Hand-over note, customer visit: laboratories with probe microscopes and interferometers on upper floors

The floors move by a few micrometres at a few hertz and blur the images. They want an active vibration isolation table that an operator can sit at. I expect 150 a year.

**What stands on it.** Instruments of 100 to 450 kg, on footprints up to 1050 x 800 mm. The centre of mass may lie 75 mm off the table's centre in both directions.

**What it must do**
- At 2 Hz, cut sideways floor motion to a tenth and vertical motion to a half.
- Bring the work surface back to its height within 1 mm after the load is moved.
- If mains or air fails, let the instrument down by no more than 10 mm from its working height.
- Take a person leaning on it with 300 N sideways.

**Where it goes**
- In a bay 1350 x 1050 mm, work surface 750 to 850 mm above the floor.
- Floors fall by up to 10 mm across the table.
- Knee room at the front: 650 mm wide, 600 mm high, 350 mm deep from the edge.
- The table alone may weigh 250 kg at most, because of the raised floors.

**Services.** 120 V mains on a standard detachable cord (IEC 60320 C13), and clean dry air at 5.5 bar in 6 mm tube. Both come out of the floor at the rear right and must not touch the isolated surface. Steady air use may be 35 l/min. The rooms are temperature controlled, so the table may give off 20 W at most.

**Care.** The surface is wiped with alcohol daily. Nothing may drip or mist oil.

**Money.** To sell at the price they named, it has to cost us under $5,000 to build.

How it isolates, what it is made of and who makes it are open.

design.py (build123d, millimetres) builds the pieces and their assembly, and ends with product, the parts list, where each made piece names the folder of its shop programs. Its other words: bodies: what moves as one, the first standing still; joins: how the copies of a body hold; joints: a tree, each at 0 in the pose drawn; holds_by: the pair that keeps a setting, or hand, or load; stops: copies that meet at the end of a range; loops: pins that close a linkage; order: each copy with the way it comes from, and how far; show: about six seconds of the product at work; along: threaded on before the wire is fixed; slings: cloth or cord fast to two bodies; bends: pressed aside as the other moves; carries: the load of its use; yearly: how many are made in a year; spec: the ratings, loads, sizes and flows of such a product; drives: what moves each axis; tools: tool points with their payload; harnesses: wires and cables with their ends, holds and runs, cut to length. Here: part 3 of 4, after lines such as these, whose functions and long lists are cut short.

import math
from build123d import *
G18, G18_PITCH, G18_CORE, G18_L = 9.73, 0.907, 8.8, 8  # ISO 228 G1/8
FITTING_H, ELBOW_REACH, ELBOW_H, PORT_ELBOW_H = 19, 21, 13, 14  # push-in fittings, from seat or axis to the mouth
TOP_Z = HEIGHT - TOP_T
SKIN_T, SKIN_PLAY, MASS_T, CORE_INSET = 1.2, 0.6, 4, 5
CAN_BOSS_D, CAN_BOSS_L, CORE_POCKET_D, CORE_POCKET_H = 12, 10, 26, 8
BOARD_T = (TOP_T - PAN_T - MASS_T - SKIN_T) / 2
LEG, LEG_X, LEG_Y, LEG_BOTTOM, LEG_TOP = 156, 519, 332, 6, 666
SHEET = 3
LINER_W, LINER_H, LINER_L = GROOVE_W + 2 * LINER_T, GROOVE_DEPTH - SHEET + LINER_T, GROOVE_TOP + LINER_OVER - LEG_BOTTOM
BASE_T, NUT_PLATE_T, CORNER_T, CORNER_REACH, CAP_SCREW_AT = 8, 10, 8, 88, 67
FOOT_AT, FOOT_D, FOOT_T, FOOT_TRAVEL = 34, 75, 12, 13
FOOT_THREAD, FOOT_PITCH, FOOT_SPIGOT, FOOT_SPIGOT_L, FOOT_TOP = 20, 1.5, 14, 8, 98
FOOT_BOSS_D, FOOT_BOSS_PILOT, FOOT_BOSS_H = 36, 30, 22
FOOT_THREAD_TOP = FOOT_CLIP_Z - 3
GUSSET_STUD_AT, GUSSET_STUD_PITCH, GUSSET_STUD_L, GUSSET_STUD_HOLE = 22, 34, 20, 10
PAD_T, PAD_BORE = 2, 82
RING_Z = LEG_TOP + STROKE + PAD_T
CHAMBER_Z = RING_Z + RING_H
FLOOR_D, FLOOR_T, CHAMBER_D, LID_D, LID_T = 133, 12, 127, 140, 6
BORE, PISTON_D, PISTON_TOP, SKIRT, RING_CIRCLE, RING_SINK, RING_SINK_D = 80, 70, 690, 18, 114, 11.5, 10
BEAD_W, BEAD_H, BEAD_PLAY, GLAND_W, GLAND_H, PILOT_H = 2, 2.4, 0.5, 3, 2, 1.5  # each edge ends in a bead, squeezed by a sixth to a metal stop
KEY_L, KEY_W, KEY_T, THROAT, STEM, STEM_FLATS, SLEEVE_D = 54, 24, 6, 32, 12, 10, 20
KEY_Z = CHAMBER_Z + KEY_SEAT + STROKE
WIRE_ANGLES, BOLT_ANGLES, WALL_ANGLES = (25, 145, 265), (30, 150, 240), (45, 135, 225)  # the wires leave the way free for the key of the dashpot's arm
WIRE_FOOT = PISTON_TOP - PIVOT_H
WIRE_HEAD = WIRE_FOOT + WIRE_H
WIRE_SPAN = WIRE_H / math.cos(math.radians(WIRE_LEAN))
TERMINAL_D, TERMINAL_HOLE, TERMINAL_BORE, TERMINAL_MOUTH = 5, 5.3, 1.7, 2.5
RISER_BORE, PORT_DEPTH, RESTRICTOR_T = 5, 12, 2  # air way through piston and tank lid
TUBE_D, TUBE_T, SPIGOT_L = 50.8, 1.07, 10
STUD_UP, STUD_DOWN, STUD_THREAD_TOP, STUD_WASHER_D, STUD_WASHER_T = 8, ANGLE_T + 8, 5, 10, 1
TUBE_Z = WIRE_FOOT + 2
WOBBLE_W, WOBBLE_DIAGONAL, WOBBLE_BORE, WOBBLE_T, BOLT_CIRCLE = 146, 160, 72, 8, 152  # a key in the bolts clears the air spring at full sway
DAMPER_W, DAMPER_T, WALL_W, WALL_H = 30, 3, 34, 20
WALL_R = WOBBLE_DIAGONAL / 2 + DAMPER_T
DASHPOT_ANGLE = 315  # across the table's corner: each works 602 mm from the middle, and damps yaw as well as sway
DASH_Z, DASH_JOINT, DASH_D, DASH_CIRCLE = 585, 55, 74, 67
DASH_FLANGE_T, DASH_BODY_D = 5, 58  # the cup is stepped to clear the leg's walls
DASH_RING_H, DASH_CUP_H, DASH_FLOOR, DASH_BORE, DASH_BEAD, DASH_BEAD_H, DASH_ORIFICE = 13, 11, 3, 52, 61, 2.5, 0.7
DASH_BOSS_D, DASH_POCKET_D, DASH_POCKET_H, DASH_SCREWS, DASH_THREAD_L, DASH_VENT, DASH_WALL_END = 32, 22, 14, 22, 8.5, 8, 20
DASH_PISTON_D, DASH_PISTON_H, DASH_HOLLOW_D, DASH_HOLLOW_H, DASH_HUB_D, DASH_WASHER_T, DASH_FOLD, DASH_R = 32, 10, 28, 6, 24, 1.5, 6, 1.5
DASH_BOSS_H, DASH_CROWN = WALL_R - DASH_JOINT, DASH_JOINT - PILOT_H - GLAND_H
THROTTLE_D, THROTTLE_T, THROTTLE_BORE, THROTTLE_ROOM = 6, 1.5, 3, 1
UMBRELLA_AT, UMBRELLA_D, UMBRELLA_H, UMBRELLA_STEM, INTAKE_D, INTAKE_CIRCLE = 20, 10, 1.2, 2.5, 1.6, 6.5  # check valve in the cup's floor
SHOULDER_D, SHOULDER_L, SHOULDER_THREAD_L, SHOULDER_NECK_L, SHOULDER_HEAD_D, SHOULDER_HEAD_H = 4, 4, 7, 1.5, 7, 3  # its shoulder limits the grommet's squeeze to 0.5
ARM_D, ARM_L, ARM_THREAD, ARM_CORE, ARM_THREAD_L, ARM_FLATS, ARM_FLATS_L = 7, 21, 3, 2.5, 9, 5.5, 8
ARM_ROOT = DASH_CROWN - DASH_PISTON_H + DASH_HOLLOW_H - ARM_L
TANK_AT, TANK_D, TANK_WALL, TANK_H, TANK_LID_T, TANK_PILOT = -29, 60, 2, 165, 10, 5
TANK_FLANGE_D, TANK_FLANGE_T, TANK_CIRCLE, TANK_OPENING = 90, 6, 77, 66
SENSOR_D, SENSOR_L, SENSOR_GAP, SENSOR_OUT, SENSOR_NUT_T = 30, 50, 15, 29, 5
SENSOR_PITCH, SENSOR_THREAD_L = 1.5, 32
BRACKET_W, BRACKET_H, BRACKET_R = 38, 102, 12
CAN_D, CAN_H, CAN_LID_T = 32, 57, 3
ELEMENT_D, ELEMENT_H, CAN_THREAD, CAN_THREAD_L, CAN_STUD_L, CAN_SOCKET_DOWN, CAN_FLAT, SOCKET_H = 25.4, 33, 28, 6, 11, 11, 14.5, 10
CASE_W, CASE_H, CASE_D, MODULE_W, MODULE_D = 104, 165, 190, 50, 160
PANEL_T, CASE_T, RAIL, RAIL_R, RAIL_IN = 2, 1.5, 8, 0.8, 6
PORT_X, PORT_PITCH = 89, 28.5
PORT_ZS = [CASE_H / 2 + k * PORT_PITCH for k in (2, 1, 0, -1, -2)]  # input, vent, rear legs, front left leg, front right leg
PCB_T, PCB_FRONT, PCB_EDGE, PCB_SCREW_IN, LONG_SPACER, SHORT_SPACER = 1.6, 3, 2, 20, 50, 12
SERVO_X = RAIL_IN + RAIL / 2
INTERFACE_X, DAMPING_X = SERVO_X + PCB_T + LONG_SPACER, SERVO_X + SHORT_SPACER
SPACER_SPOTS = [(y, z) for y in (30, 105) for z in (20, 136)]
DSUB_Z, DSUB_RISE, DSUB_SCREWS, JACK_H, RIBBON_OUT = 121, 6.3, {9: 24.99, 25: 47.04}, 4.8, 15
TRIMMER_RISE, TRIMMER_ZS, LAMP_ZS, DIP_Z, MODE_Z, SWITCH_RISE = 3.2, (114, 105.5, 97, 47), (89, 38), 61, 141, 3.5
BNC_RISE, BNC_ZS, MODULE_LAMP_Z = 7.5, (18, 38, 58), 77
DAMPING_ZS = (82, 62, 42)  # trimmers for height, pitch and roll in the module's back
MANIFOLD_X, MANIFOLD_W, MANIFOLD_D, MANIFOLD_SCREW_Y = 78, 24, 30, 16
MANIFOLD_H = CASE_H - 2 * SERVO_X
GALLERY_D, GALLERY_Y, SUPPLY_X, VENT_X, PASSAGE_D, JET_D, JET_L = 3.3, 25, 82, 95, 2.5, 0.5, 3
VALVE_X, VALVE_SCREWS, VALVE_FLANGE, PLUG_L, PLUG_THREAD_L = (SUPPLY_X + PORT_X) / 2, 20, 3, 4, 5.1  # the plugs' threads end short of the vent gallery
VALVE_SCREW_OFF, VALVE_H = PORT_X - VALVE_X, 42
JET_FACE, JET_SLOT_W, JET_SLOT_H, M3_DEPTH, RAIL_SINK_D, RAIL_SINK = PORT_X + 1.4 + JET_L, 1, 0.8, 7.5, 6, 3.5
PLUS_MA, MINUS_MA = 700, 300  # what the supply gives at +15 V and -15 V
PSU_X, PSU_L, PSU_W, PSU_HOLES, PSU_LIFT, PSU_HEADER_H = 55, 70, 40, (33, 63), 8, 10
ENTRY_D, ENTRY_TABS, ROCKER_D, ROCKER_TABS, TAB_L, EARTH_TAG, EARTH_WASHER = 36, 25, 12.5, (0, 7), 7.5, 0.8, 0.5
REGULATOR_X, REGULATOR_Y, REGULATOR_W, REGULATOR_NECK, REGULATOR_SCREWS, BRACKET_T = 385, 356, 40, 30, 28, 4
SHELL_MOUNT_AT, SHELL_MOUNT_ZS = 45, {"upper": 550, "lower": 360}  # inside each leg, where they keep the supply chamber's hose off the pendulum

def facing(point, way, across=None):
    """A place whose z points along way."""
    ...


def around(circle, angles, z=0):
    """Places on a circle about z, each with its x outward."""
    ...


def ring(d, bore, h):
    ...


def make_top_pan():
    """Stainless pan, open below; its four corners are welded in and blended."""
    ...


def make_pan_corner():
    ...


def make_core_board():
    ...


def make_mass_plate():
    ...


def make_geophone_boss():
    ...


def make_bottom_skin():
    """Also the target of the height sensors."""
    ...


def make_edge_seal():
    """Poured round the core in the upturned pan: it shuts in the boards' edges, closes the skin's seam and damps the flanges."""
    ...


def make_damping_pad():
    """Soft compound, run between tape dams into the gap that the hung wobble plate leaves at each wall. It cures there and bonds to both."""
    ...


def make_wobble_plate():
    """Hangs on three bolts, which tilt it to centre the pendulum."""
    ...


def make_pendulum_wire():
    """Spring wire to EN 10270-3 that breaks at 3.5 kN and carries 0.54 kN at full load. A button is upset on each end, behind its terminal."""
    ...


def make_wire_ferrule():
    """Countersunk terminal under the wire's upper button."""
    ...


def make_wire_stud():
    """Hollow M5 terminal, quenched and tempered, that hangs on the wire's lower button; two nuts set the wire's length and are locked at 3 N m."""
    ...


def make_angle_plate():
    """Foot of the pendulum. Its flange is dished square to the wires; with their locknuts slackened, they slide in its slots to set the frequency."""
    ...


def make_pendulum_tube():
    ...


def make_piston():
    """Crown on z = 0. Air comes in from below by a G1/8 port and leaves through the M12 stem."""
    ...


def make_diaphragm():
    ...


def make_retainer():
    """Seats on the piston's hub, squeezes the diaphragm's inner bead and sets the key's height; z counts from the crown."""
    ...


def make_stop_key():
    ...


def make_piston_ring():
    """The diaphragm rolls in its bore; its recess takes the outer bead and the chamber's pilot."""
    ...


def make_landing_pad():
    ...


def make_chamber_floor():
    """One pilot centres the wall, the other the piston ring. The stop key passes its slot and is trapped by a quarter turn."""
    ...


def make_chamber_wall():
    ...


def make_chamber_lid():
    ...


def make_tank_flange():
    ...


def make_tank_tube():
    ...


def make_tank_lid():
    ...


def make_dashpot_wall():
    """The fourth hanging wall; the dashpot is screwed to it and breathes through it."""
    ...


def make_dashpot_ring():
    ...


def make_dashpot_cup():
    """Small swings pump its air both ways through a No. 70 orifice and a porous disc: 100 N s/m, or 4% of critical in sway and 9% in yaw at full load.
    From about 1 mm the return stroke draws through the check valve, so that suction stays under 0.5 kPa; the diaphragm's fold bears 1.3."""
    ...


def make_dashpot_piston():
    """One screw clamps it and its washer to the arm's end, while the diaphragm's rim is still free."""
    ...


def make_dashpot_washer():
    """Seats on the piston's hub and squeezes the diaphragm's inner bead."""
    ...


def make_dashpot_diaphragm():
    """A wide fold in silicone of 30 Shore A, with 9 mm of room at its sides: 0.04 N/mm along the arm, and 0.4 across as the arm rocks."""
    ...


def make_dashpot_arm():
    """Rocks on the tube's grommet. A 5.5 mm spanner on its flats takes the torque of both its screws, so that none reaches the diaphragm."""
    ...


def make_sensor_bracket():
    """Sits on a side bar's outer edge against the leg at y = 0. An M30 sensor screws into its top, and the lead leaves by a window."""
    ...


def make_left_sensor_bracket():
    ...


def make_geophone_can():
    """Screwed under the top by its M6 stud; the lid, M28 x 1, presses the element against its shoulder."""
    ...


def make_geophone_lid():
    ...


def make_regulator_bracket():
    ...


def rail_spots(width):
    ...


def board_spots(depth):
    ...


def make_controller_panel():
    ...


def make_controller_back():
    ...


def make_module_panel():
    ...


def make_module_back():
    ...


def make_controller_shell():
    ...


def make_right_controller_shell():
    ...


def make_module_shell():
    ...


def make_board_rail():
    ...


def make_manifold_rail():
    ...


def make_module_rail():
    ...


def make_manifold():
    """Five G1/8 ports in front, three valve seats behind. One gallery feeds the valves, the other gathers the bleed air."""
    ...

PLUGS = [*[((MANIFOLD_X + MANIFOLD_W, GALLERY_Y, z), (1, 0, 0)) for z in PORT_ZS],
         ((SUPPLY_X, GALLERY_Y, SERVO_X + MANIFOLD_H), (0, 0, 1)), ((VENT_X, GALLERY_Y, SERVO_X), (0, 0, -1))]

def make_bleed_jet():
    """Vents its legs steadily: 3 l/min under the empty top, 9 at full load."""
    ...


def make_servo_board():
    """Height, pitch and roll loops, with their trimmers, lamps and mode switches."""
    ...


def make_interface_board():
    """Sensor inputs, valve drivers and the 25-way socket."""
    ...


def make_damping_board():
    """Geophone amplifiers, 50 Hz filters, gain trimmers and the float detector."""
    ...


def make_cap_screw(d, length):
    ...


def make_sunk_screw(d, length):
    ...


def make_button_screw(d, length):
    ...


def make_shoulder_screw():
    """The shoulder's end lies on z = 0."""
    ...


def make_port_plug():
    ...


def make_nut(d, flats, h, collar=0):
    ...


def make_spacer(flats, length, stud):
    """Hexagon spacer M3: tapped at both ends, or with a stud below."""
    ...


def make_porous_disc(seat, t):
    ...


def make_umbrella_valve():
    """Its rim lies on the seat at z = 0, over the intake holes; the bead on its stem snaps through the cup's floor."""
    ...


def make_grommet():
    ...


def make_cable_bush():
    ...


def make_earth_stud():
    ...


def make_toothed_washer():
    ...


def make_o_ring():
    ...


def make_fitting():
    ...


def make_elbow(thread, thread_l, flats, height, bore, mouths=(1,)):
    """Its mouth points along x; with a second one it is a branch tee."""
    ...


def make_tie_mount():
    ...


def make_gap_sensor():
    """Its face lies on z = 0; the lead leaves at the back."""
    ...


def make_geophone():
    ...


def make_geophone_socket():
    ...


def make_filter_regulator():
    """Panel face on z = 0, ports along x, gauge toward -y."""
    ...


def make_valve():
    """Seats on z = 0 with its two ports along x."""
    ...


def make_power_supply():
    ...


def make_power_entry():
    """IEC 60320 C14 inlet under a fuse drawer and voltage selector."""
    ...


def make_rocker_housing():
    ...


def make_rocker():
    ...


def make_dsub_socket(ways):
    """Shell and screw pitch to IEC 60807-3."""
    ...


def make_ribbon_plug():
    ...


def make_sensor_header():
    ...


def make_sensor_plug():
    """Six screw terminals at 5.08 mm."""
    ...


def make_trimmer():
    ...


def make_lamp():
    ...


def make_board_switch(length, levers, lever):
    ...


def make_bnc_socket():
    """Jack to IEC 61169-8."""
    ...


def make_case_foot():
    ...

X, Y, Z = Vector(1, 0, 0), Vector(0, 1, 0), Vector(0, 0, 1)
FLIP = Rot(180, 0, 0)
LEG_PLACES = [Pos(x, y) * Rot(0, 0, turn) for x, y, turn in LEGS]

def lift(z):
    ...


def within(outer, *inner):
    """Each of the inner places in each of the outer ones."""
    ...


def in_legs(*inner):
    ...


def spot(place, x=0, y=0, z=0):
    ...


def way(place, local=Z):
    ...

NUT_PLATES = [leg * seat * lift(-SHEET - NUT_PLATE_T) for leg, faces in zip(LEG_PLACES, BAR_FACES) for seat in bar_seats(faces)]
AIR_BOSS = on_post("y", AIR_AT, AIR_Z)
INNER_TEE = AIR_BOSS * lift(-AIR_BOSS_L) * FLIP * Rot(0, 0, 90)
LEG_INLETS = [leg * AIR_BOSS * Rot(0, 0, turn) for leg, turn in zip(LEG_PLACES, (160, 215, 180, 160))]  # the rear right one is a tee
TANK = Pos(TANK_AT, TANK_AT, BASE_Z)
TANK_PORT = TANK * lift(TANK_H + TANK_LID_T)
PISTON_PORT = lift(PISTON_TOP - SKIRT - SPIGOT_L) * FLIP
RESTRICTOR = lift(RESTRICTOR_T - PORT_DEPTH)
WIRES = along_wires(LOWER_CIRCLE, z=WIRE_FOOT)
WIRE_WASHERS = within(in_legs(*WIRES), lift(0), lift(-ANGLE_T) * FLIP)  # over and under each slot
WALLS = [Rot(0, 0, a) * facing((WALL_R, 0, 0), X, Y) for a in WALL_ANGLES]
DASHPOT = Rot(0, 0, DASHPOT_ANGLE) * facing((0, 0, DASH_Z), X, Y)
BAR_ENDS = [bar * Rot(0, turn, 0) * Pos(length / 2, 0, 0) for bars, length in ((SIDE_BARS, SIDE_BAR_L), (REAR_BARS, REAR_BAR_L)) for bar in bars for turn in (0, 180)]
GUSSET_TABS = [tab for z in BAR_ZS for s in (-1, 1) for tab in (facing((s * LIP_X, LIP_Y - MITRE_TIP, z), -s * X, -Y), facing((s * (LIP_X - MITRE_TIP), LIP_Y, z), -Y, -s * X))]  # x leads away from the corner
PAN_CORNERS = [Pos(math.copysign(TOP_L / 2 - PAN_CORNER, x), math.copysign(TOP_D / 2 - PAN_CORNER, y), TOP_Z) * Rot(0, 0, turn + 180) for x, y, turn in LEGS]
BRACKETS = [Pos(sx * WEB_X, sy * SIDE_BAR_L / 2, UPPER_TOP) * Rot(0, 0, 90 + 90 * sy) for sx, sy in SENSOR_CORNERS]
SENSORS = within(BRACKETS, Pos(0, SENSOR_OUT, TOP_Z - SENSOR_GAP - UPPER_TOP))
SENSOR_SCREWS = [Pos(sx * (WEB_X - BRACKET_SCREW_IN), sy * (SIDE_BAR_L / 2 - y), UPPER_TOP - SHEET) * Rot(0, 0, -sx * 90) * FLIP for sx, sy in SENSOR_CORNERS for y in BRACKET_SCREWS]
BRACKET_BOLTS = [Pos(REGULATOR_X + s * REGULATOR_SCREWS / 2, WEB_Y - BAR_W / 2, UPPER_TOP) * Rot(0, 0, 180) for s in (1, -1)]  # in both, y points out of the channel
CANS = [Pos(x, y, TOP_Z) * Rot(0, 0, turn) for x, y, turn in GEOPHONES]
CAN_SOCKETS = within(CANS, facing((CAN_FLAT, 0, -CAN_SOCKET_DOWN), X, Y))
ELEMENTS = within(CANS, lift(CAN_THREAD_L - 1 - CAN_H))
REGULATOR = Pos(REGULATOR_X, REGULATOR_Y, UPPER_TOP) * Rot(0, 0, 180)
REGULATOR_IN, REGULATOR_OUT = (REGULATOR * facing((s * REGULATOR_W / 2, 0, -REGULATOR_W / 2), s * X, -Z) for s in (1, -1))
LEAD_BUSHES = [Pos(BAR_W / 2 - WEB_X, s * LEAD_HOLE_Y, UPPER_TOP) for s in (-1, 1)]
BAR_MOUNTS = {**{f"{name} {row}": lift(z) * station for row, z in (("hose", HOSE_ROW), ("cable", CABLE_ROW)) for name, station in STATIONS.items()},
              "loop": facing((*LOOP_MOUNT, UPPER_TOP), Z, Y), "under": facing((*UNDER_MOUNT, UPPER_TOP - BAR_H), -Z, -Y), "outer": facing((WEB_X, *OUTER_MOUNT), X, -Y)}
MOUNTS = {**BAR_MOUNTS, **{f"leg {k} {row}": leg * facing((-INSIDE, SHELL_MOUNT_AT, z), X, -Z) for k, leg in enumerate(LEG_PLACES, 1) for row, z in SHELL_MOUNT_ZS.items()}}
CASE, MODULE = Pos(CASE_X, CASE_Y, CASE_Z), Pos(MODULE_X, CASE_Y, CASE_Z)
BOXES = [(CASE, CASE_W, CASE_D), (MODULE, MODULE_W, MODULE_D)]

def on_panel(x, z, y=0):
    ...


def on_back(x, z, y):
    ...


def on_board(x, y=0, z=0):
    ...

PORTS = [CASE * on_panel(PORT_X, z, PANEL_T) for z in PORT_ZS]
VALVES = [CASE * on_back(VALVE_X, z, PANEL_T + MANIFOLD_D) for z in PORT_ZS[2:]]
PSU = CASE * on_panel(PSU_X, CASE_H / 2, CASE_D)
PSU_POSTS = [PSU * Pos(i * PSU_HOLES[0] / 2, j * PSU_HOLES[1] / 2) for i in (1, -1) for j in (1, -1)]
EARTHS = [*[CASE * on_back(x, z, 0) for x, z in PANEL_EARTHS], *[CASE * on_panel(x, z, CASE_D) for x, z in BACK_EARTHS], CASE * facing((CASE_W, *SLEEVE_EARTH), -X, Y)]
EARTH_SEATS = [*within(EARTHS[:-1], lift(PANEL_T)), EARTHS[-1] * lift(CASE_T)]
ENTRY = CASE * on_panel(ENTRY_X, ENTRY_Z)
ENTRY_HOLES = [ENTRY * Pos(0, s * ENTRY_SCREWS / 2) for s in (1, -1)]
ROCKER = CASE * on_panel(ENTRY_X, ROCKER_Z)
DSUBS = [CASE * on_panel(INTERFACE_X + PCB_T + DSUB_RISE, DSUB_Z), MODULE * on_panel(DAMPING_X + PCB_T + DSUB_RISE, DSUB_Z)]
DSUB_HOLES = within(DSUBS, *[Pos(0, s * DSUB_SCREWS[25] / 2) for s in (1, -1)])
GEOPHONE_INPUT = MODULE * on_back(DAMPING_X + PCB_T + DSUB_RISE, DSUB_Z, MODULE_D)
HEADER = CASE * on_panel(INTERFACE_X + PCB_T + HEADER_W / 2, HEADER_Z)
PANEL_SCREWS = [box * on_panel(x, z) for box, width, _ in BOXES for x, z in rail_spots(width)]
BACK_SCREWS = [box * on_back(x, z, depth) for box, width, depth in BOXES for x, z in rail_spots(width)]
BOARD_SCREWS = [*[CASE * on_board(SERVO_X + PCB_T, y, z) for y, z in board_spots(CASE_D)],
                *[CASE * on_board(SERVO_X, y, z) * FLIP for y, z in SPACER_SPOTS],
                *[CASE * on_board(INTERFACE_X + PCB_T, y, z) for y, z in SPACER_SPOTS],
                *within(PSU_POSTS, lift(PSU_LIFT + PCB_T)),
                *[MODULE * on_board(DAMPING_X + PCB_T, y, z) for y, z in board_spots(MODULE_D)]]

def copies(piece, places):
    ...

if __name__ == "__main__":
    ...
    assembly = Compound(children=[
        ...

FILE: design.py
        *copies(make_damping_pad(), within(in_legs(*WALLS), Pos(0, WIRE_HEAD - WOBBLE_T / 2, -DAMPER_T))),  # Damping pad
        *copies(make_wobble_plate(), in_legs(lift(WIRE_HEAD))),  # Wobble plate
        *copies(make_sunk_screw(6, 25), in_legs(*around(BOLT_CIRCLE, BOLT_ANGLES, LEG_TOP))),  # Centring bolt
        *copies(make_pendulum_wire(), in_legs(*WIRES)),  # Pendulum wire
        *copies(make_wire_ferrule(), within(in_legs(*WIRES), lift(WIRE_SPAN))),  # Wire ferrule
        *copies(make_wire_stud(), in_legs(*WIRES)),  # Wire stud
        *copies(ring(STUD_WASHER_D, TERMINAL_HOLE, STUD_WASHER_T), WIRE_WASHERS),  # Wire washer
        *copies(make_nut(TERMINAL_D, 8, 4.7), within(WIRE_WASHERS[1::2], lift(STUD_WASHER_T))),  # Wire nut
        *copies(make_nut(TERMINAL_D, 8, 2.5), within(WIRE_WASHERS[::2], lift(STUD_WASHER_T))),  # Wire locknut
        *copies(make_angle_plate(), in_legs(lift(WIRE_FOOT))),  # Angle plate
        *copies(make_pendulum_tube(), in_legs(lift(TUBE_Z) * Rot(0, 0, DASHPOT_ANGLE))),  # Pendulum tube

        *copies(make_piston(), in_legs(lift(PISTON_TOP))),  # Piston
        *copies(make_diaphragm(), in_legs(lift(PISTON_TOP))),  # Diaphragm
        *copies(make_retainer(), in_legs(lift(PISTON_TOP))),  # Retainer
        *copies(make_stop_key(), in_legs(lift(KEY_Z))),  # Stop key
        *copies(make_nut(STEM, 18, 10.8), in_legs(lift(KEY_Z + KEY_T))),  # Key nut
        *copies(make_porous_disc(G18_CORE, RESTRICTOR_T), in_legs(PISTON_PORT * RESTRICTOR)),  # Piston restrictor
        *copies(make_fitting(), in_legs(PISTON_PORT)),  # Piston fitting
        *copies(make_piston_ring(), in_legs(lift(RING_Z))),  # Piston ring
        *copies(make_landing_pad(), in_legs(lift(RING_Z - PAD_T))),  # Landing pad
        *copies(make_cap_screw(5, 20), within(in_legs(*around(RING_CIRCLE, range(0, 360, 60), RING_Z + RING_SINK)), FLIP)),  # Ring screw
        *copies(make_chamber_floor(), in_legs(lift(CHAMBER_Z))),  # Chamber floor
        *copies(make_chamber_wall(), in_legs(lift(CHAMBER_Z + FLOOR_T))),  # Chamber wall
        *copies(make_chamber_lid(), in_legs(lift(TOP_Z - LID_T))),  # Chamber lid

        *copies(make_dashpot_wall(), in_legs(DASHPOT * lift(WALL_R))),  # Dashpot wall
        *copies(make_dashpot_ring(), in_legs(DASHPOT * lift(DASH_JOINT - DASH_RING_H))),  # Dashpot ring
        *copies(make_dashpot_cup(), in_legs(DASHPOT * lift(DASH_JOINT))),  # Dashpot cup
        *copies(make_porous_disc(THROTTLE_D, THROTTLE_T), in_legs(DASHPOT * lift(WALL_R))),  # Throttle disc
        *copies(make_umbrella_valve(), in_legs(DASHPOT * Pos(0, UMBRELLA_AT, DASH_JOINT + DASH_CUP_H - DASH_FLOOR))),  # Check valve
        *copies(make_button_screw(3, 10), within(in_legs(DASHPOT), *around(DASH_CIRCLE, range(45, 360, 90), DASH_JOINT + DASH_FLANGE_T))),  # Dashpot screw
        *copies(make_sunk_screw(4, 10), within(in_legs(DASHPOT), *[Pos(0, s * DASH_SCREWS / 2, WALL_R + SHEET) for s in (1, -1)])),  # Wall screw
        *copies(make_dashpot_piston(), in_legs(DASHPOT * lift(DASH_CROWN))),  # Dashpot piston
        *copies(make_dashpot_diaphragm(), in_legs(DASHPOT * lift(DASH_CROWN))),  # Dashpot diaphragm
        *copies(make_dashpot_washer(), in_legs(DASHPOT * lift(DASH_CROWN + GLAND_H))),  # Dashpot washer
        *copies(make_dashpot_arm(), in_legs(DASHPOT * lift(ARM_ROOT))),  # Dashpot arm
        *copies(make_cap_screw(ARM_THREAD, 12), in_legs(DASHPOT * lift(DASH_CROWN + GLAND_H + DASH_WASHER_T))),  # Arm screw
        *copies(make_shoulder_screw(), in_legs(DASHPOT * lift(ARM_ROOT) * FLIP)),  # Shoulder screw
        *copies(make_grommet(), in_legs(DASHPOT * lift(TUBE_D / 2))),  # Grommet

        *copies(make_tank_flange(), in_legs(TANK)),  # Tank flange
        *copies(make_tank_tube(), in_legs(TANK)),  # Tank tube
        *copies(make_tank_lid(), in_legs(TANK * lift(TANK_H))),  # Tank lid
        *copies(make_porous_disc(G18_CORE, RESTRICTOR_T), in_legs(TANK_PORT * RESTRICTOR)),  # Tank restrictor
        *copies(make_fitting(), in_legs(TANK_PORT)),  # Tank fitting
        *copies(make_button_screw(4, 12), within(within(in_legs(TANK), *around(TANK_CIRCLE, range(45, 360, 90), -TANK_FLANGE_T)), FLIP)),  # Tank screw
        *copies(make_elbow(5, 4, 8, ELBOW_H, 2.5), LEG_INLETS[:2] + LEG_INLETS[3:]),  # Leg elbow
        *copies(make_elbow(5, 4, 8, ELBOW_H, 2.5, (1, -1)), in_legs(INNER_TEE) + LEG_INLETS[2:3]),  # Leg tee

        lift(TOP_Z) * make_top_pan(),  # Top pan-1
        *copies(make_pan_corner(), PAN_CORNERS),  # Pan corner
        *copies(make_core_board(), [lift(TOP_Z + SKIN_T + MASS_T + k * BOARD_T) for k in (1, 0)]),  # Core board
        lift(TOP_Z + SKIN_T) * make_mass_plate(),  # Mass plate-1
        *copies(make_geophone_boss(), within(CANS, lift(SKIN_T) * FLIP)),  # Geophone boss
        lift(TOP_Z) * make_bottom_skin(),  # Bottom skin-1
        lift(TOP_Z) * make_edge_seal(),  # Edge seal-1

        BRACKETS[0] * make_left_sensor_bracket(),  # Left sensor bracket-1
        *copies(make_sensor_bracket(), BRACKETS[1:]),  # Sensor bracket
        *copies(make_cap_screw(4, 12), SENSOR_SCREWS),  # Sensor bracket screw
        *copies(make_button_screw(4, 14), within(BRACKET_BOLTS, lift(BRACKET_T))),  # Bracket screw
        *copies(make_nut(4, 7, 3.2, 1.8), within(BRACKET_BOLTS, lift(-SHEET) * FLIP)),  # Bracket nut
        *copies(make_gap_sensor(), SENSORS),  # Gap sensor
        *copies(make_nut(SENSOR_D, 36, SENSOR_NUT_T), within(BRACKETS, Pos(0, SENSOR_OUT, BRACKET_H))),  # Sensor nut
        *copies(make_geophone_can(), CANS),  # Geophone can
        *copies(make_geophone_lid(), within(CANS, lift(-CAN_H))),  # Geophone lid
        *copies(make_geophone(), ELEMENTS),  # Geophone
        *copies(make_geophone_socket(), CAN_SOCKETS),  # Geophone socket

        REGULATOR * make_regulator_bracket(),  # Regulator bracket-1
        REGULATOR * make_filter_regulator(),  # Filter regulator-1
        REGULATOR * lift(BRACKET_T) * make_nut(REGULATOR_NECK, 36, 5),  # Regulator nut-1
        *copies(make_elbow(G18, 6, 13, PORT_ELBOW_H, 4.2), [REGULATOR_IN, REGULATOR_OUT]),  # Regulator elbow
        *copies(make_cable_bush(), LEAD_BUSHES),  # Cable bush
        *copies(make_tie_mount(), MOUNTS.values()),  # Tie mount

        CASE * on_panel(0, 0, PANEL_T) * make_controller_panel(),  # Controller panel-1
        CASE * on_panel(0, 0, CASE_D) * make_controller_back(),  # Controller back-1
        CASE * make_controller_shell(),  # Controller shell-1

        CASE * Pos(CASE_W, 0, CASE_H) * Rot(0, 180, 0) * make_right_controller_shell(),  # Right controller shell-1
        *copies(make_board_rail(), [CASE * Pos(x, 0, z) for x, z in rail_spots(CASE_W)[:2]]),  # Board rail
        *copies(make_manifold_rail(), [CASE * Pos(x, 0, z) * Rot(0, turn, 0) for (x, z), turn in zip(rail_spots(CASE_W)[2:], (180, 0))]),  # Manifold rail
        CASE * make_manifold(),  # Manifold-1
        *copies(make_cap_screw(3, 10), [CASE * facing((CASE_W - RAIL_IN, MANIFOLD_SCREW_Y, CASE_H / 2 + s * (MANIFOLD_H / 2 + RAIL - RAIL_SINK)), s * Z) for s in (-1, 1)]),  # Manifold screw
        *copies(make_port_plug(), [CASE * facing(point, out) for point, out in PLUGS]),  # Port plug
        *copies(make_bleed_jet(), [CASE * facing((JET_FACE, GALLERY_Y, z), X) for z in PORT_ZS[2:]]),  # Bleed jet
        *copies(make_fitting(), PORTS),  # Port fitting
        *copies(make_valve(), VALVES),  # Valve
        *copies(make_o_ring(), within(VALVES, *[Pos(x - VALVE_X, 0, 0.375) for x in (SUPPLY_X, PORT_X)])),  # Valve seal
        *copies(make_cap_screw(3, 8), within(VALVES, *[Pos(VALVE_SCREW_OFF, s * VALVE_SCREWS / 2, VALVE_FLANGE) for s in (1, -1)])),  # Valve screw
        CASE * on_board(SERVO_X) * make_servo_board(),  # Servo board-1
        CASE * on_board(INTERFACE_X) * make_interface_board(),  # Interface board-1
        *copies(make_spacer(5.5, LONG_SPACER, 0), [CASE * on_board(SERVO_X + PCB_T, y, z) for y, z in SPACER_SPOTS]),  # Long spacer
        *copies(make_trimmer(), [*[CASE * on_panel(SERVO_X + PCB_T + TRIMMER_RISE, z) for z in TRIMMER_ZS], *[MODULE * on_back(DAMPING_X + PCB_T + TRIMMER_RISE, z, MODULE_D) for z in DAMPING_ZS]]),  # Trimmer
        *copies(make_lamp(), [*[CASE * on_panel(SERVO_X + PCB_T + TRIMMER_RISE, z) for z in LAMP_ZS], MODULE * on_panel(DAMPING_X + PCB_T + TRIMMER_RISE, MODULE_LAMP_Z)]),  # Lamp
        CASE * on_panel(SERVO_X + PCB_T + SWITCH_RISE, DIP_Z) * make_board_switch(17, 6, (2.5, 1.4, 2.5)),  # Mode switch-1
        CASE * on_panel(SERVO_X + PCB_T + SWITCH_RISE, MODE_Z) * make_board_switch(12, 1, (3, 4, 5)),  # Float switch-1
        HEADER * make_sensor_header(),  # Sensor header-1
        HEADER * make_sensor_plug(),  # Sensor plug-1
        ENTRY * make_power_entry(),  # Power entry-1
        *copies(make_button_screw(3, 10), within(ENTRY_HOLES, lift(2))),  # Entry screw
        *copies(make_nut(3, 5.5, 2.4, 1.6), within(ENTRY_HOLES, lift(-PANEL_T) * FLIP)),  # Entry nut
        ROCKER * make_rocker_housing(),  # Power switch-1
        ROCKER * lift(1) * Rot(0, 10, 0) * make_rocker(),  # Power rocker-1
        PSU * lift(PSU_LIFT) * make_power_supply(),  # Power supply-1
        *copies(ring(4.2, 3, PSU_LIFT), PSU_POSTS),  # Supply standoff
        *copies(make_earth_stud(), EARTHS),  # Earth stud
        *copies(make_toothed_washer(), EARTH_SEATS),  # Earth washer
        *copies(make_nut(4, 7, 3.2, 1.8), within(EARTH_SEATS, lift(EARTH_WASHER + EARTH_TAG))),  # Earth nut

        MODULE * on_panel(0, 0, PANEL_T) * make_module_panel(),  # Module panel-1
        MODULE * on_panel(0, 0, MODULE_D) * make_module_back(),  # Module back-1
        *copies(make_module_shell(), [MODULE, MODULE * Pos(MODULE_W, 0, CASE_H) * Rot(0, 180, 0)]),  # Module shell
        *copies(make_module_rail(), [MODULE * Pos(x, 0, z) for x, z in rail_spots(MODULE_W)]),  # Module rail
        MODULE * on_board(DAMPING_X) * make_damping_board(),  # Damping board-1
        *copies(make_spacer(5.5, SHORT_SPACER, 6), [MODULE * on_board(SERVO_X, y, z) for y, z in board_spots(MODULE_D)]),  # Short spacer
        *copies(make_bnc_socket(), [MODULE * on_panel(DAMPING_X + PCB_T + BNC_RISE, z) for z in BNC_ZS]),  # Monitor socket
        GEOPHONE_INPUT * make_dsub_socket(9),  # Geophone input-1
        *copies(make_dsub_socket(25), DSUBS),  # Link socket
        *copies(make_spacer(4.75, JACK_H, 6), DSUB_HOLES + [GEOPHONE_INPUT * Pos(0, s * DSUB_SCREWS[9] / 2) for s in (1, -1)]),  # Jack screw
        *copies(make_ribbon_plug(), DSUBS),  # Ribbon plug
        *copies(make_button_screw(3, 6), within(DSUB_HOLES, lift(JACK_H + 2.5))),  # Plug screw
        *copies(make_button_screw(3, 6), BOARD_SCREWS),  # Board screw
        *copies(make_button_screw(3, 8), PANEL_SCREWS + BACK_SCREWS),  # Panel screw
        *copies(make_case_foot(), [box * Pos(x, y) for box, width, depth in BOXES for x in (12, width - 12) for y in (18, depth - 18)]),  # Case foot
    ])


# ---------------------------------------------------------------- pieces

STEEL, STAINLESS, ALUMINIUM, SHEET_ALUMINIUM = "mild steel S235", "stainless steel 304", "aluminium 6061-T6", "aluminium 5052-H32"
POWDER, CASE_PAINT, BRUSHED = "#4b5653 paint", "#464e49 paint", "stainless steel"


def thread(male, d, pitch, start, end):
    """A thread between two points, or between two heights on z."""
    start, end = ([0, 0, p] if isinstance(p, (int, float)) else list(p) for p in (start, end))
    return {"male": male, "d": d, "pitch": pitch, "from": start, "to": end}


def made(material, finish, *names, **more):
    return {name: {"folder": name.lower().replace(" ", "_"), "material": material, "finish": finish, **more} for name in names}


def unit(sold_as, material, finish, grams, *threads):
    return {"bought": sold_as, "material": material, "finish": finish, "grams": grams, **({"threads": list(threads)} if threads else {})}


def black(standard):
    return {"bought": standard, "finish": "blackened steel"}


FITTING = unit("push-in pneumatic fitting G1/8, 6 mm tube, straight, 10 bar", "brass", "brass", 14, thread(True, G18, G18_PITCH, 0, -6))
ROCKER_SWITCH = "snap-in mains rocker switch 21 x 15, single pole, 250 V 6 A"

PIECES = {
    **made(STEEL, POWDER, "Leg shell", "Right leg shell", "Grooved leg shell", "Rear leg shell", "Groove liner", "Nut plate", "Base plate", "Corner gusset", "Air boss",
           "Lower side bar", "Upper side bar", "Rear bar", "End bracket", "Gusset", "Gusset tab", "Clamp plate", "Shelf", "Shelf stiffener", "Support plate", "Hanging wall", "Dashpot wall",
           "Chamber floor", "Chamber wall", "Chamber lid", "Tank flange", "Tank tube", "Tank lid", "Regulator bracket"),
    **made(ALUMINIUM, POWDER, "Sensor bracket", "Left sensor bracket", threads=[thread(False, SENSOR_D, SENSOR_PITCH, (0, SENSOR_OUT, BRACKET_H), (0, SENSOR_OUT, BRACKET_H - SENSOR_THREAD_L))]),
    **made(STEEL, POWDER, "Foot boss", threads=[thread(False, FOOT_THREAD, FOOT_PITCH, 0, BASE_T + FOOT_BOSS_H)]),
    **made("free-cutting steel 11SMnPb30", "blackened steel", "Foot screw", threads=[thread(True, FOOT_THREAD, FOOT_PITCH, FOOT_T, FOOT_THREAD_TOP)]),
    **made("free-cutting steel 11SMnPb30", "blackened steel", "Foot pad"),
    **made(SHEET_ALUMINIUM, "#a9a8c4 paint", "Nameplate"),
    **made(STEEL, "zinc steel", "Wobble plate", "Stop key"),
    **made("cast polyurethane", "black rubber", "Damping pad"),
    **made(STAINLESS, BRUSHED, "Wire ferrule", "Pendulum tube"),
    **made("stainless spring steel 301", BRUSHED, "Pendulum wire", flexible=True, set=True),
    **made("alloy steel 42CrMo4", "blackened steel", "Wire stud", threads=[thread(True, TERMINAL_D, 0.8, -STUD_DOWN, STUD_THREAD_TOP)]),
    **made("stainless steel 303", BRUSHED, "Dashpot arm", threads=[thread(False, ARM_THREAD, 0.5, 0, ARM_THREAD_L), thread(False, ARM_THREAD, 0.5, ARM_L, ARM_L - ARM_THREAD_L)]),
    **made(SHEET_ALUMINIUM, "aluminium", "Dashpot washer"),
    **made(ALUMINIUM, "aluminium", "Angle plate", "Piston", "Retainer", "Piston ring", "Dashpot ring", "Dashpot cup", "Dashpot piston", "Board rail", "Manifold rail", "Module rail"),
    **made("rubber NBR", "black rubber", "Landing pad"),
    **made("silicone", "black rubber", "Dashpot diaphragm"),
    **made("stainless steel 430", BRUSHED, "Top pan", "Pan corner"),
    **made("MDF", "MDF", "Core board"),
    **made("cast epoxy", "dark grey plastic", "Edge seal"),
    **made(STEEL, "steel", "Mass plate"),
    **made(STEEL, "steel", "Geophone boss", threads=[thread(False, 6, 1, 0, -CAN_BOSS_L)]),
    **made("galvanised steel DX51D", "zinc steel", "Bottom skin"),
    **made(ALUMINIUM, "black anodised", "Geophone can", threads=[thread(True, 6, 1, 0, CAN_STUD_L), thread(False, CAN_THREAD, 1, -CAN_H, CAN_THREAD_L - CAN_H)]),
    **made(ALUMINIUM, "black anodised", "Geophone lid", threads=[thread(True, CAN_THREAD, 1, 0, CAN_THREAD_L - 1)]),
    **made(SHEET_ALUMINIUM, "#15151a paint", "Controller panel", "Controller back", "Module panel", "Module back"),
    **made(SHEET_ALUMINIUM, CASE_PAINT, "Controller shell", "Right controller shell", "Module shell"),
    **made(ALUMINIUM, "aluminium", "Manifold", threads=[*[thread(False, G18, G18_PITCH, (PORT_X, PANEL_T, z), (PORT_X, PANEL_T + G18_L, z)) for z in PORT_ZS],
                                                        *[thread(False, 3, 0.5, (JET_FACE, GALLERY_Y, z), (JET_FACE - JET_L, GALLERY_Y, z)) for z in PORT_ZS[2:]]]),
    **made("brass C360", "brass", "Bleed jet", threads=[thread(True, 3, 0.5, 0, -JET_L)]),
    **made("FR4", "green circuit board", "Servo board", "Interface board", "Damping board"),

    "Diaphragm": unit("rolling diaphragm 80 x 70, beaded, NBR on polyester fabric 0.5, 10 bar", "rubber NBR", "black rubber", 9),
    # The restrictors, of 70 and 15 MPa s/m3, hold the peak at resonance to fivefold without the electronics, and damp the air in the hoses.
    "Piston restrictor": unit("porous sintered bronze filter disc 8.7 x 2, 20 micron", "sintered bronze", "bronze", 0.7),
    "Tank restrictor": unit("porous sintered bronze filter disc 8.7 x 2, 60 micron", "sintered bronze", "bronze", 0.6),
    "Foot clip": {"bought": "DIN6799 12"},
    "Bar bolt": black("ISO4017 M10x20"), "Bar washer": black("ISO7089 M10"),
    "Gusset stud": unit("weld stud M8 x 20, ISO 13918 PT, steel 4.8, copper plated", STEEL, "copper plated steel", 6.55, thread(True, 8, 1.25, 2, GUSSET_STUD_L)),
    "Gusset nut": unit("flange nut M8, smooth, class 8, zinc plated, DIN 6923", "steel, class 8", "zinc steel", 7.86, thread(False, 8, 1.25, 0, 8)),
    "Sensor bracket screw": black("ISO4762 M4x12"),
    "Support screw": black("ISO10642 M6x16"), "Centring bolt": black("ISO10642 M6x25"),
    "Wire nut": {"bought": "ISO4032 M5"}, "Wire locknut": {"bought": "ISO4035 M5"}, "Wire washer": {"bought": "ISO7089 M5"},
    "Key nut": {"bought": "ISO4032 M12"}, "Ring screw": {"bought": "ISO4762 M5x20"},
    "Dashpot screw": {"bought": "ISO7380 M3x10"}, "Wall screw": {"bought": "ISO10642 M4x10"}, "Arm screw": {"bought": "ISO4762 M3x12"},
    "Shoulder screw": unit("shoulder screw 4 x 4, M3, 12.9", "alloy steel 12.9", "blackened steel", 1.5, thread(True, ARM_THREAD, 0.5, -SHOULDER_NECK_L, -SHOULDER_THREAD_L)),
    "Check valve": unit("umbrella check valve 10 mm for a 3 mm seat, opens at 2 mbar, 3 l/min at 5 mbar", "silicone", "red rubber", 0.1),
    "Throttle disc": unit("porous sintered bronze filter disc 5.9 x 1.5, 60 micron", "sintered bronze", "bronze", 0.2),
    "Grommet": {**unit("rubber grommet for a 6 mm hole, 6 x 4, 1.5 mm panel", "rubber", "black rubber", 0.2), "flexible": True},
    "Tank screw": {"bought": "ISO7380 M4x12"}, "Bracket screw": black("ISO7380 M4x14"), "Bracket nut": {"bought": "ISO10511 M4"},
    "Tube plug": unit("tube end plug or cap, plug for tube 20 x 20 x 1-2", "polyethylene", "black plastic", 1.8),
    "Piston fitting": FITTING, "Tank fitting": FITTING, "Port fitting": FITTING,
    "Leg elbow": unit("push-in elbow M5, 6 mm tube, swivelling, 10 bar", "brass and pbt", "black plastic", 7, thread(True, 5, 0.8, 0, -4)),
    "Leg tee": unit("push-in branch tee M5, 6 mm tube, swivelling, 10 bar", "brass and pbt", "black plastic", 9, thread(True, 5, 0.8, 0, -4)),
    "Regulator elbow": unit("push-in elbow G1/8, 6 mm tube, swivelling, 10 bar", "brass and pbt", "black plastic", 13, thread(True, G18, G18_PITCH, 0, -6)),
    "Filter regulator": unit("miniature filter-regulator G1/8, 20 micron, 0.5 to 8 bar, with gauge", "aluminium, zinc and pc", "dark grey plastic", 190,
                             thread(True, REGULATOR_NECK, 1.5, 0, 12),
                             *[thread(False, G18, G18_PITCH, (s * REGULATOR_W / 2, 0, -REGULATOR_W / 2), (s * (REGULATOR_W / 2 - 8), 0, -REGULATOR_W / 2)) for s in (1, -1)]),
    "Regulator nut": unit("panel nut M30 x 1.5, 36 across flats", "brass", "nickel", 18, thread(False, REGULATOR_NECK, 1.5, 0, 5)),
    "Gap sensor": unit("eddy-current gap sensor M30 x 1.5, analogue, 5 to 25 mm, two-wire 15 V 0.3 W, with lead", "brass and pbt", "#303836 plastic", 120,
                       thread(True, SENSOR_D, SENSOR_PITCH, -11, 5 - SENSOR_L)),
    "Sensor nut": unit("sensor locknut M30 x 1.5, 36 across flats", "pa66", "black plastic", 3, thread(False, SENSOR_D, SENSOR_PITCH, 0, SENSOR_NUT_T)),
    "Geophone": unit("geophone element 4.5 Hz, vertical, 380 ohm, 25.4 x 33", "steel and copper", "zinc steel", 86),
    "Geophone socket": unit("panel socket M8, 3 poles, thread M8 x 0.5, with leads", "brass", "nickel", 5, thread(True, 8, 0.5, 0, -5)),
    "Cable bush": {**unit("nylon snap bushing, hole 12, bore 9.5, for sheet to 3.2 mm", "pa66", "black plastic", 0.5), "flexible": True},
    "Tie mount": unit("self-adhesive cable tie mount 19 x 19", "pa66", "black plastic", 0.8),
    "Manifold screw": {"bought": "ISO4762 M3x10"}, "Valve screw": {"bought": "ISO4762 M3x8"}, "Port plug": {"bought": "ISO4026 M4x4"}, "Valve seal": {"bought": "ORING 3x1"},
    "Valve": unit("proportional solenoid valve 2/2, closed at rest, 1 mm seat, hysteresis to 7%, 7 bar, 12 V 2 W, manifold mount, with leads", "brass and steel", "nickel", 60),
    "Long spacer": unit("brass pillar M3 x 50, tapped at both ends", "brass", "brass", 10, thread(False, 3, 0.5, 0, 8), thread(False, 3, 0.5, LONG_SPACER, LONG_SPACER - 8)),
    "Short spacer": unit("brass pillar M3 x 12 with a 6 mm stud", "brass", "brass", 2.5, thread(True, 3, 0.5, 0, -6), thread(False, 3, 0.5, SHORT_SPACER, SHORT_SPACER - 8)),
    "Jack screw": unit("D-sub jack screw M3, 4.8 + 6", "brass", "nickel", 0.9, thread(True, 3, 0.5, 0, -6), thread(False, 3, 0.5, JACK_H, 0.6)),
    "Trimmer": unit("multi-turn trimmer 19 mm, 10k", "plastic", "blue plastic", 1.2),
    "Lamp": unit("LED 3 mm green, 10 mA, in a right-angle holder", "plastic", "green plastic", 0.3),
    "Mode switch": unit("piano DIP switch, 6 ways", "plastic", "white plastic", 1.5),
    "Float switch": unit("right-angle board slide switch SPDT, 12 x 7", "plastic", "black plastic", 1.2),
    "Sensor header": unit("pluggable terminal header 5.08, 6 poles, right angle", "pa66", "#3f8f5c plastic", 3),
    "Sensor plug": unit("pluggable terminal plug 5.08, 6 poles", "pa66", "#5fae7c plastic", 10),
    "Power entry": unit("power entry module IEC C14 with 1 A slow fuse, line filter and voltage selector, 250 V", "pa66", "black plastic", 110),
    "Entry screw": black("ISO7380 M3x10"), "Entry nut": {"bought": "ISO10511 M3"},
    "Power switch": unit(ROCKER_SWITCH, "pa66", "black plastic", 2.8), "Power rocker": unit(ROCKER_SWITCH, "pa66", "black plastic", 0.9),
    "Power supply": unit(f"open frame power supply 100-240 V to +15 V {PLUS_MA} mA and -15 V {MINUS_MA} mA, 15 W, 70 x 40", "circuit board", "green circuit board", 46),
    "Supply standoff": {"bought": "STANDOFF M3x8"}, "Earth stud": {"bought": "STUD M4x12"}, "Earth nut": {"bought": "ISO10511 M4"},
    "Earth washer": unit("toothed lock washer DIN 6797 A M4, 8 x 0.5", "spring steel", "zinc steel", 0.1),
    "Monitor socket": unit("BNC socket, right angle, for boards", "brass", "nickel", 12),
    "Geophone input": unit("D-sub socket 9 ways, right angle", "steel and pbt", "nickel", 8,
                           *[thread(False, 3, 0.5, (0, s * DSUB_SCREWS[9] / 2, -PANEL_T), (0, s * DSUB_SCREWS[9] / 2, -PANEL_T - 6)) for s in (1, -1)]),
    "Link socket": unit("D-sub socket 25 ways, right angle", "steel and pbt", "nickel", 15,
                        *[thread(False, 3, 0.5, (0, s * DSUB_SCREWS[25] / 2, -PANEL_T), (0, s * DSUB_SCREWS[25] / 2, -PANEL_T - 6)) for s in (1, -1)]),
    "Ribbon plug": unit("D-sub plug 25 ways for ribbon cable", "steel and pbt", "#e4e0dc plastic", 12),
    "Plug screw": {"bought": "ISO7380 M3x6"}, "Board screw": {"bought": "ISO7380 M3x6"}, "Panel screw": black("ISO7380 M3x8"),
    "Case foot": {"bought": "FOOT 12x3"},
}


def nos(piece, *numbers):
    return [f"{piece}-{n}" for n in numbers]


def batch(piece, k, size):
    """The k-th set of so many copies, counted from 1."""
    return nos(piece, *range((k - 1) * size + 1, k * size + 1))


def every(count, *pieces):
    return [name for piece in pieces for name in batch(piece, 1, count)]


FOUR = (1, 2, 3, 4)
SHELLS = {1: "Leg shell-1", 2: "Right leg shell-1", 3: "Grooved leg shell-1", 4: "Rear leg shell-1"}
INLETS = {1: "Leg elbow-1", 2: "Leg elbow-2", 3: "Leg tee-5", 4: "Leg elbow-3"}
TIE_MOUNTS = dict(zip(MOUNTS, every(len(MOUNTS), "Tie mount")))


def shell_mounts(k):
    return [TIE_MOUNTS[f"leg {k} {row}"] for row in SHELL_MOUNT_ZS]


BARS = every(2, "Lower side bar", "Upper side bar", "Rear bar")
BAR_CLAMP_PLATES = {1: (1,), 2: (3,), 3: (5,), 4: (7,), 5: (2, 4), 6: (6, 8)}
MOUNT_BARS = {name: {"rear": "Rear bar-2", "left": "Upper side bar-1"}.get(name.split()[0], "Upper side bar-2") for name in BAR_MOUNTS}
SLEEVES = {"controller": ["Controller shell-1", "Right controller shell-1"], "module": every(2, "Module shell")}
LEG_NUT_PLATES = {1: (1, 2), 2: (3, 4), 3: (5, 6, 7, 8), 4: (9, 10, 11, 12)}


# ---------------------------------------------------------------- joins

def joined(how, base, *others):
    return [[other, base, how] for other in others]


def leg_joins(k):
    shell = SHELLS[k]
    return [
        *joined("weld", shell, *nos("Nut plate", *LEG_NUT_PLATES[k]), *batch("Corner gusset", k, 4), f"Air boss-{k}", f"Base plate-{k}"),  # MIG; nut plates and boss from outside, dressed flush
        *joined("weld", f"Base plate-{k}", f"Foot boss-{k}"),
        *joined("weld", f"Support plate-{k}", *batch("Hanging wall", k, 3), f"Dashpot wall-{k}"),
        *joined("weld", f"Chamber wall-{k}", f"Chamber floor-{k}", f"Chamber lid-{k}"),  # TIG, airtight
        *joined("weld", f"Tank tube-{k}", f"Tank flange-{k}", f"Tank lid-{k}"),
        *joined("press", f"Foot pad-{k}", f"Foot screw-{k}"),  # knurled
        *joined("glue", f"Wobble plate-{k}", *batch("Damping pad", k, 3), *batch("Wire ferrule", k, 3)),
        *[[pad, wall, "glue"] for pad, wall in zip(batch("Damping pad", k, 3), batch("Hanging wall", k, 3))],
        *joined("glue", f"Pendulum tube-{k}", f"Angle plate-{k}"),  # the shoulder carries, retaining compound holds
        *joined("rests", f"Pendulum tube-{k}", f"Piston-{k}"),  # on its spigot; the air spring lifts out for a new diaphragm
        *joined("glue", f"Piston-{k}", f"Key nut-{k}"), *joined("glue", f"Dashpot arm-{k}", f"Arm screw-{k}", f"Shoulder screw-{k}"),  # threadlocker, medium strength
        *joined("snap", f"Dashpot cup-{k}", f"Check valve-{k}"),
        *joined("glue", f"Piston ring-{k}", f"Landing pad-{k}"), *joined("glue", shell, *shell_mounts(k)),
        *[[f"{disc}-{k}", f"{seat}-{k}", "glue"] for disc, seat in (("Throttle disc", "Dashpot cup"), ("Piston restrictor", "Piston"), ("Tank restrictor", "Tank lid"))],  # round their rims only
        *joined("rests", f"Chamber lid-{k}", "Bottom skin-1"),
    ]


JOINS = [
    *[join for k in FOUR for join in leg_joins(k)],
    *[[f"Pendulum wire-{n}", f"Wire ferrule-{n}", "stake"] for n in range(1, 13)],  # the stud is free on the wire and bears on its other button; each wire is proved at 1.5 kN
    *[join for k, bar in enumerate(BARS, 1) for join in joined("weld", bar, *nos("Clamp plate", *BAR_CLAMP_PLATES[k]), *batch("End bracket", k, 2))],
    *joined("weld", SHELLS[3], *every(2, "Groove liner")),  # TIG stitches, through the slots
    *[join for n in FOUR for join in joined("weld", f"Gusset-{n}", *batch("Gusset tab", n, 2))],  # MIG, in a square jig
    *[join for n in range(1, 9) for join in joined("weld", f"Gusset tab-{n}", *batch("Gusset stud", n, 2))],  # stud welded
    *joined("glue", "Leg shell-1", "Nameplate-1"),
    *[[TIE_MOUNTS[name], bar, "glue"] for name, bar in MOUNT_BARS.items()],
    *joined("snap", "Upper side bar-1", *every(2, "Cable bush")),
    *joined("weld", "Shelf-1", "Shelf stiffener-1"), *joined("press", "Shelf stiffener-1", *every(2, "Tube plug")),
    *[["Shelf-1", bar, "rests"] for bar in (*BARS[:2], "Rear bar-1")],
    *joined("weld", "Top pan-1", *every(4, "Pan corner")), *joined("weld", "Mass plate-1", *every(3, "Geophone boss")),
    *joined("glue", "Core board-1", "Top pan-1", "Core board-2"), *joined("glue", "Mass plate-1", "Core board-2", "Bottom skin-1"),  # epoxy, cured in a press
    *joined("glue", "Edge seal-1", "Top pan-1", *every(2, "Core board"), "Mass plate-1", "Bottom skin-1"),
    *joined("solder", "Servo board-1", *every(4, "Trimmer"), *every(2, "Lamp"), "Mode switch-1", "Float switch-1"),
    *joined("solder", "Interface board-1", "Link socket-1", "Sensor header-1"),
    *joined("solder", "Damping board-1", "Link socket-2", "Geophone input-1", "Lamp-3", *nos("Trimmer", 5, 6, 7), *every(3, "Monitor socket")),
    *joined("press", "Sensor header-1", "Sensor plug-1"),  # plugged: its contact springs and latch hold it
    *joined("snap", "Controller panel-1", "Power switch-1"),
    *joined("press", "Controller panel-1", *every(2, "Earth stud")), *joined("press", "Controller back-1", *every(4, "Supply standoff"), *nos("Earth stud", 3, 4)),
    *joined("press", "Right controller shell-1", "Earth stud-5"),
    *joined("glue", "Manifold-1", *every(len(PLUGS), "Port plug"), *every(3, "Bleed jet")),  # anaerobic thread sealant
    *[[right, left, "weld"] for left, right in SLEEVES.values()],  # TIG on a backing bar, dressed flush
    *[join for k, shell in enumerate(SLEEVES["controller"] + SLEEVES["module"], 1) for join in joined("glue", shell, *batch("Case foot", k, 2))],
    *joined("rests", "Shelf-1", *every(8, "Case foot")),
]


# ---------------------------------------------------------------- order of assembly

def put(names, side=None, travel=None, **more):
    step = {"put": [names] if isinstance(names, str) else names, **more}
    return step if side is None else {**step, "from": list(side), "travel": travel}


def put_each(piece, numbers, places, travel, local=Z):
    """Copies that each come along their own axis."""
    return [put(f"{piece}-{n}", way(places[n - 1], local), travel) for n in numbers]


def group(name, *steps):
    return {"group": name, "steps": list(steps)}


def leg_order(k):
    leg = LEG_PLACES[k - 1]
    out, inward = way(leg * DASHPOT), way(leg * DASHPOT, -Z)
    wires = range(3 * k - 2, 3 * k + 1)
    to_tank = [TANK_AT - FOOT_AT, TANK_AT - FOOT_AT, 0]
    return [
        group(f"foot {k}", put(f"Foot pad-{k}"), put(f"Foot screw-{k}", Z, 20)),
        group(f"chamber {k}", put(f"Chamber floor-{k}"), put(f"Chamber wall-{k}", Z, 20), put(f"Chamber lid-{k}", Z, 20)),
        group(f"air spring {k}", put(f"Piston-{k}"), put(f"Diaphragm-{k}", Z, 60), put(f"Retainer-{k}", Z, 50), put(f"Stop key-{k}", Z, 20), put(f"Key nut-{k}", Z, 15),
              put(f"Piston ring-{k}", -Z, 50), put(f"@chamber {k}", Z, 45, turn={"at": spot(leg), "axis": list(Z), "angle": 90}),
              put(batch("Ring screw", k, 6), -Z, 40), put(f"Landing pad-{k}", -Z, 20), put(f"Piston restrictor-{k}", -Z, 15), put(f"Piston fitting-{k}", -Z, 15)),
        *[group(f"wire {n}", put(f"Pendulum wire-{n}"), *put_each("Wire ferrule", [n], in_legs(*WIRES), 20), *put_each("Wire stud", [n], in_legs(*WIRES), 30, -Z)) for n in wires],
        group(f"cup {k}", put(f"Dashpot cup-{k}"), put(f"Check valve-{k}", inward, 20), put(f"Throttle disc-{k}", out, 10)),
        group(f"dashpot {k}", put(f"Dashpot arm-{k}"), put(f"Dashpot piston-{k}", out, 15), put(f"Dashpot diaphragm-{k}", out, 25), put(f"Dashpot washer-{k}", out, 15),
              put(f"Arm screw-{k}", out, 15), put(f"Dashpot ring-{k}", inward, 35), put(f"@cup {k}", out, 15), put(batch("Dashpot screw", k, 4), out, 20)),
        group(f"pendulum {k}", put(f"Angle plate-{k}"), put(f"Pendulum tube-{k}", Z, 20), put(f"Grommet-{k}", out, 10),
              *put_each("Wire washer", [2 * n - 1 for n in wires], WIRE_WASHERS, 25), *put_each("Wire locknut", wires, in_legs(*WIRES), 25),
              put(f"Wobble plate-{k}", Z, 40), *[put(f"@wire {n}", way(in_legs(*WIRES)[n - 1]), 335) for n in wires],  # in a jig that spaces the two plates
              *put_each("Wire washer", [2 * n for n in wires], WIRE_WASHERS, 15), *put_each("Wire nut", wires, in_legs(*WIRES), 15, -Z),
              put(f"@dashpot {k}", out, 15), put(f"Shoulder screw-{k}", inward, 70)),
        group(f"isolator {k}", put(f"Support plate-{k}"), put([*batch("Hanging wall", k, 3), f"Dashpot wall-{k}"], -Z, 20),
              put(f"@pendulum {k}", -Z, 120), put(batch("Centring bolt", k, 3), Z, 30), put(batch("Wall screw", k, 2), out, 15),
              put(batch("Damping pad", k, 3), in_place="poured")),
        group(f"tank {k}", put(f"Tank flange-{k}"), put(f"Tank tube-{k}", Z, 20), put(f"Tank lid-{k}", Z, 20), put(f"Tank restrictor-{k}", Z, 15), put(f"Tank fitting-{k}", Z, 15)),
        group(f"base {k}", put(f"Base plate-{k}"), put(f"Foot boss-{k}", Z, 20)),
        group(f"leg {k}", put(SHELLS[k]), *([put(every(2, "Groove liner"), -Z, LINER_L + 10)] if k == 3 else []), put(f"Air boss-{k}", path=[way(leg * AIR_BOSS, -25 * Z), [0, 0, 230]]),
              *[put(f"Nut plate-{n}", path=[way(NUT_PLATES[n - 1], -25 * Z), [0, 0, 480]]) for n in LEG_NUT_PLATES[k]], put(f"@base {k}", -Z, 60), put(batch("Corner gusset", k, 4), Z, 20),
              put(f"@foot {k}", -Z, 100), put(f"Foot clip-{k}", path=[way(leg, Vector(to_tank)), [0, 0, -70]]),
              put(f"Leg tee-{k}", path=[way(leg, -20 * Y), [0, 0, 230]]), put(INLETS[k], way(leg, Y), 15), put(shell_mounts(k), path=[way(leg, 30 * X), [0, 0, 330]]),
              put(f"@tank {k}", -Z, TANK_H + 50), put(batch("Tank screw", k, 4), -Z, 25), put(f"@isolator {k}", Z, 340), put(batch("Support screw", k, 4), Z, 20),
              put(f"@air spring {k}", Z, 40)),
    ]


def bolted(*ends):
    """Washers and bolts of these bar ends, put in through the channel's open side."""
    return [put(batch(piece, n, 2), path=[way(BAR_ENDS[n - 1], -25 * X), way(BAR_ENDS[n - 1], 60 * Y)]) for n in ends for piece in ("Bar washer", "Bar bolt")]


def gusset_nuts(tab):
    """They go in through the channel's open side, beside the tab, and take a ratchet spanner from there."""
    place = GUSSET_TABS[tab - 1]
    return put(batch("Gusset nut", tab, 2), path=[way(place, -15 * Z), way(place, 45 * X), way(place, 60 * Z)])
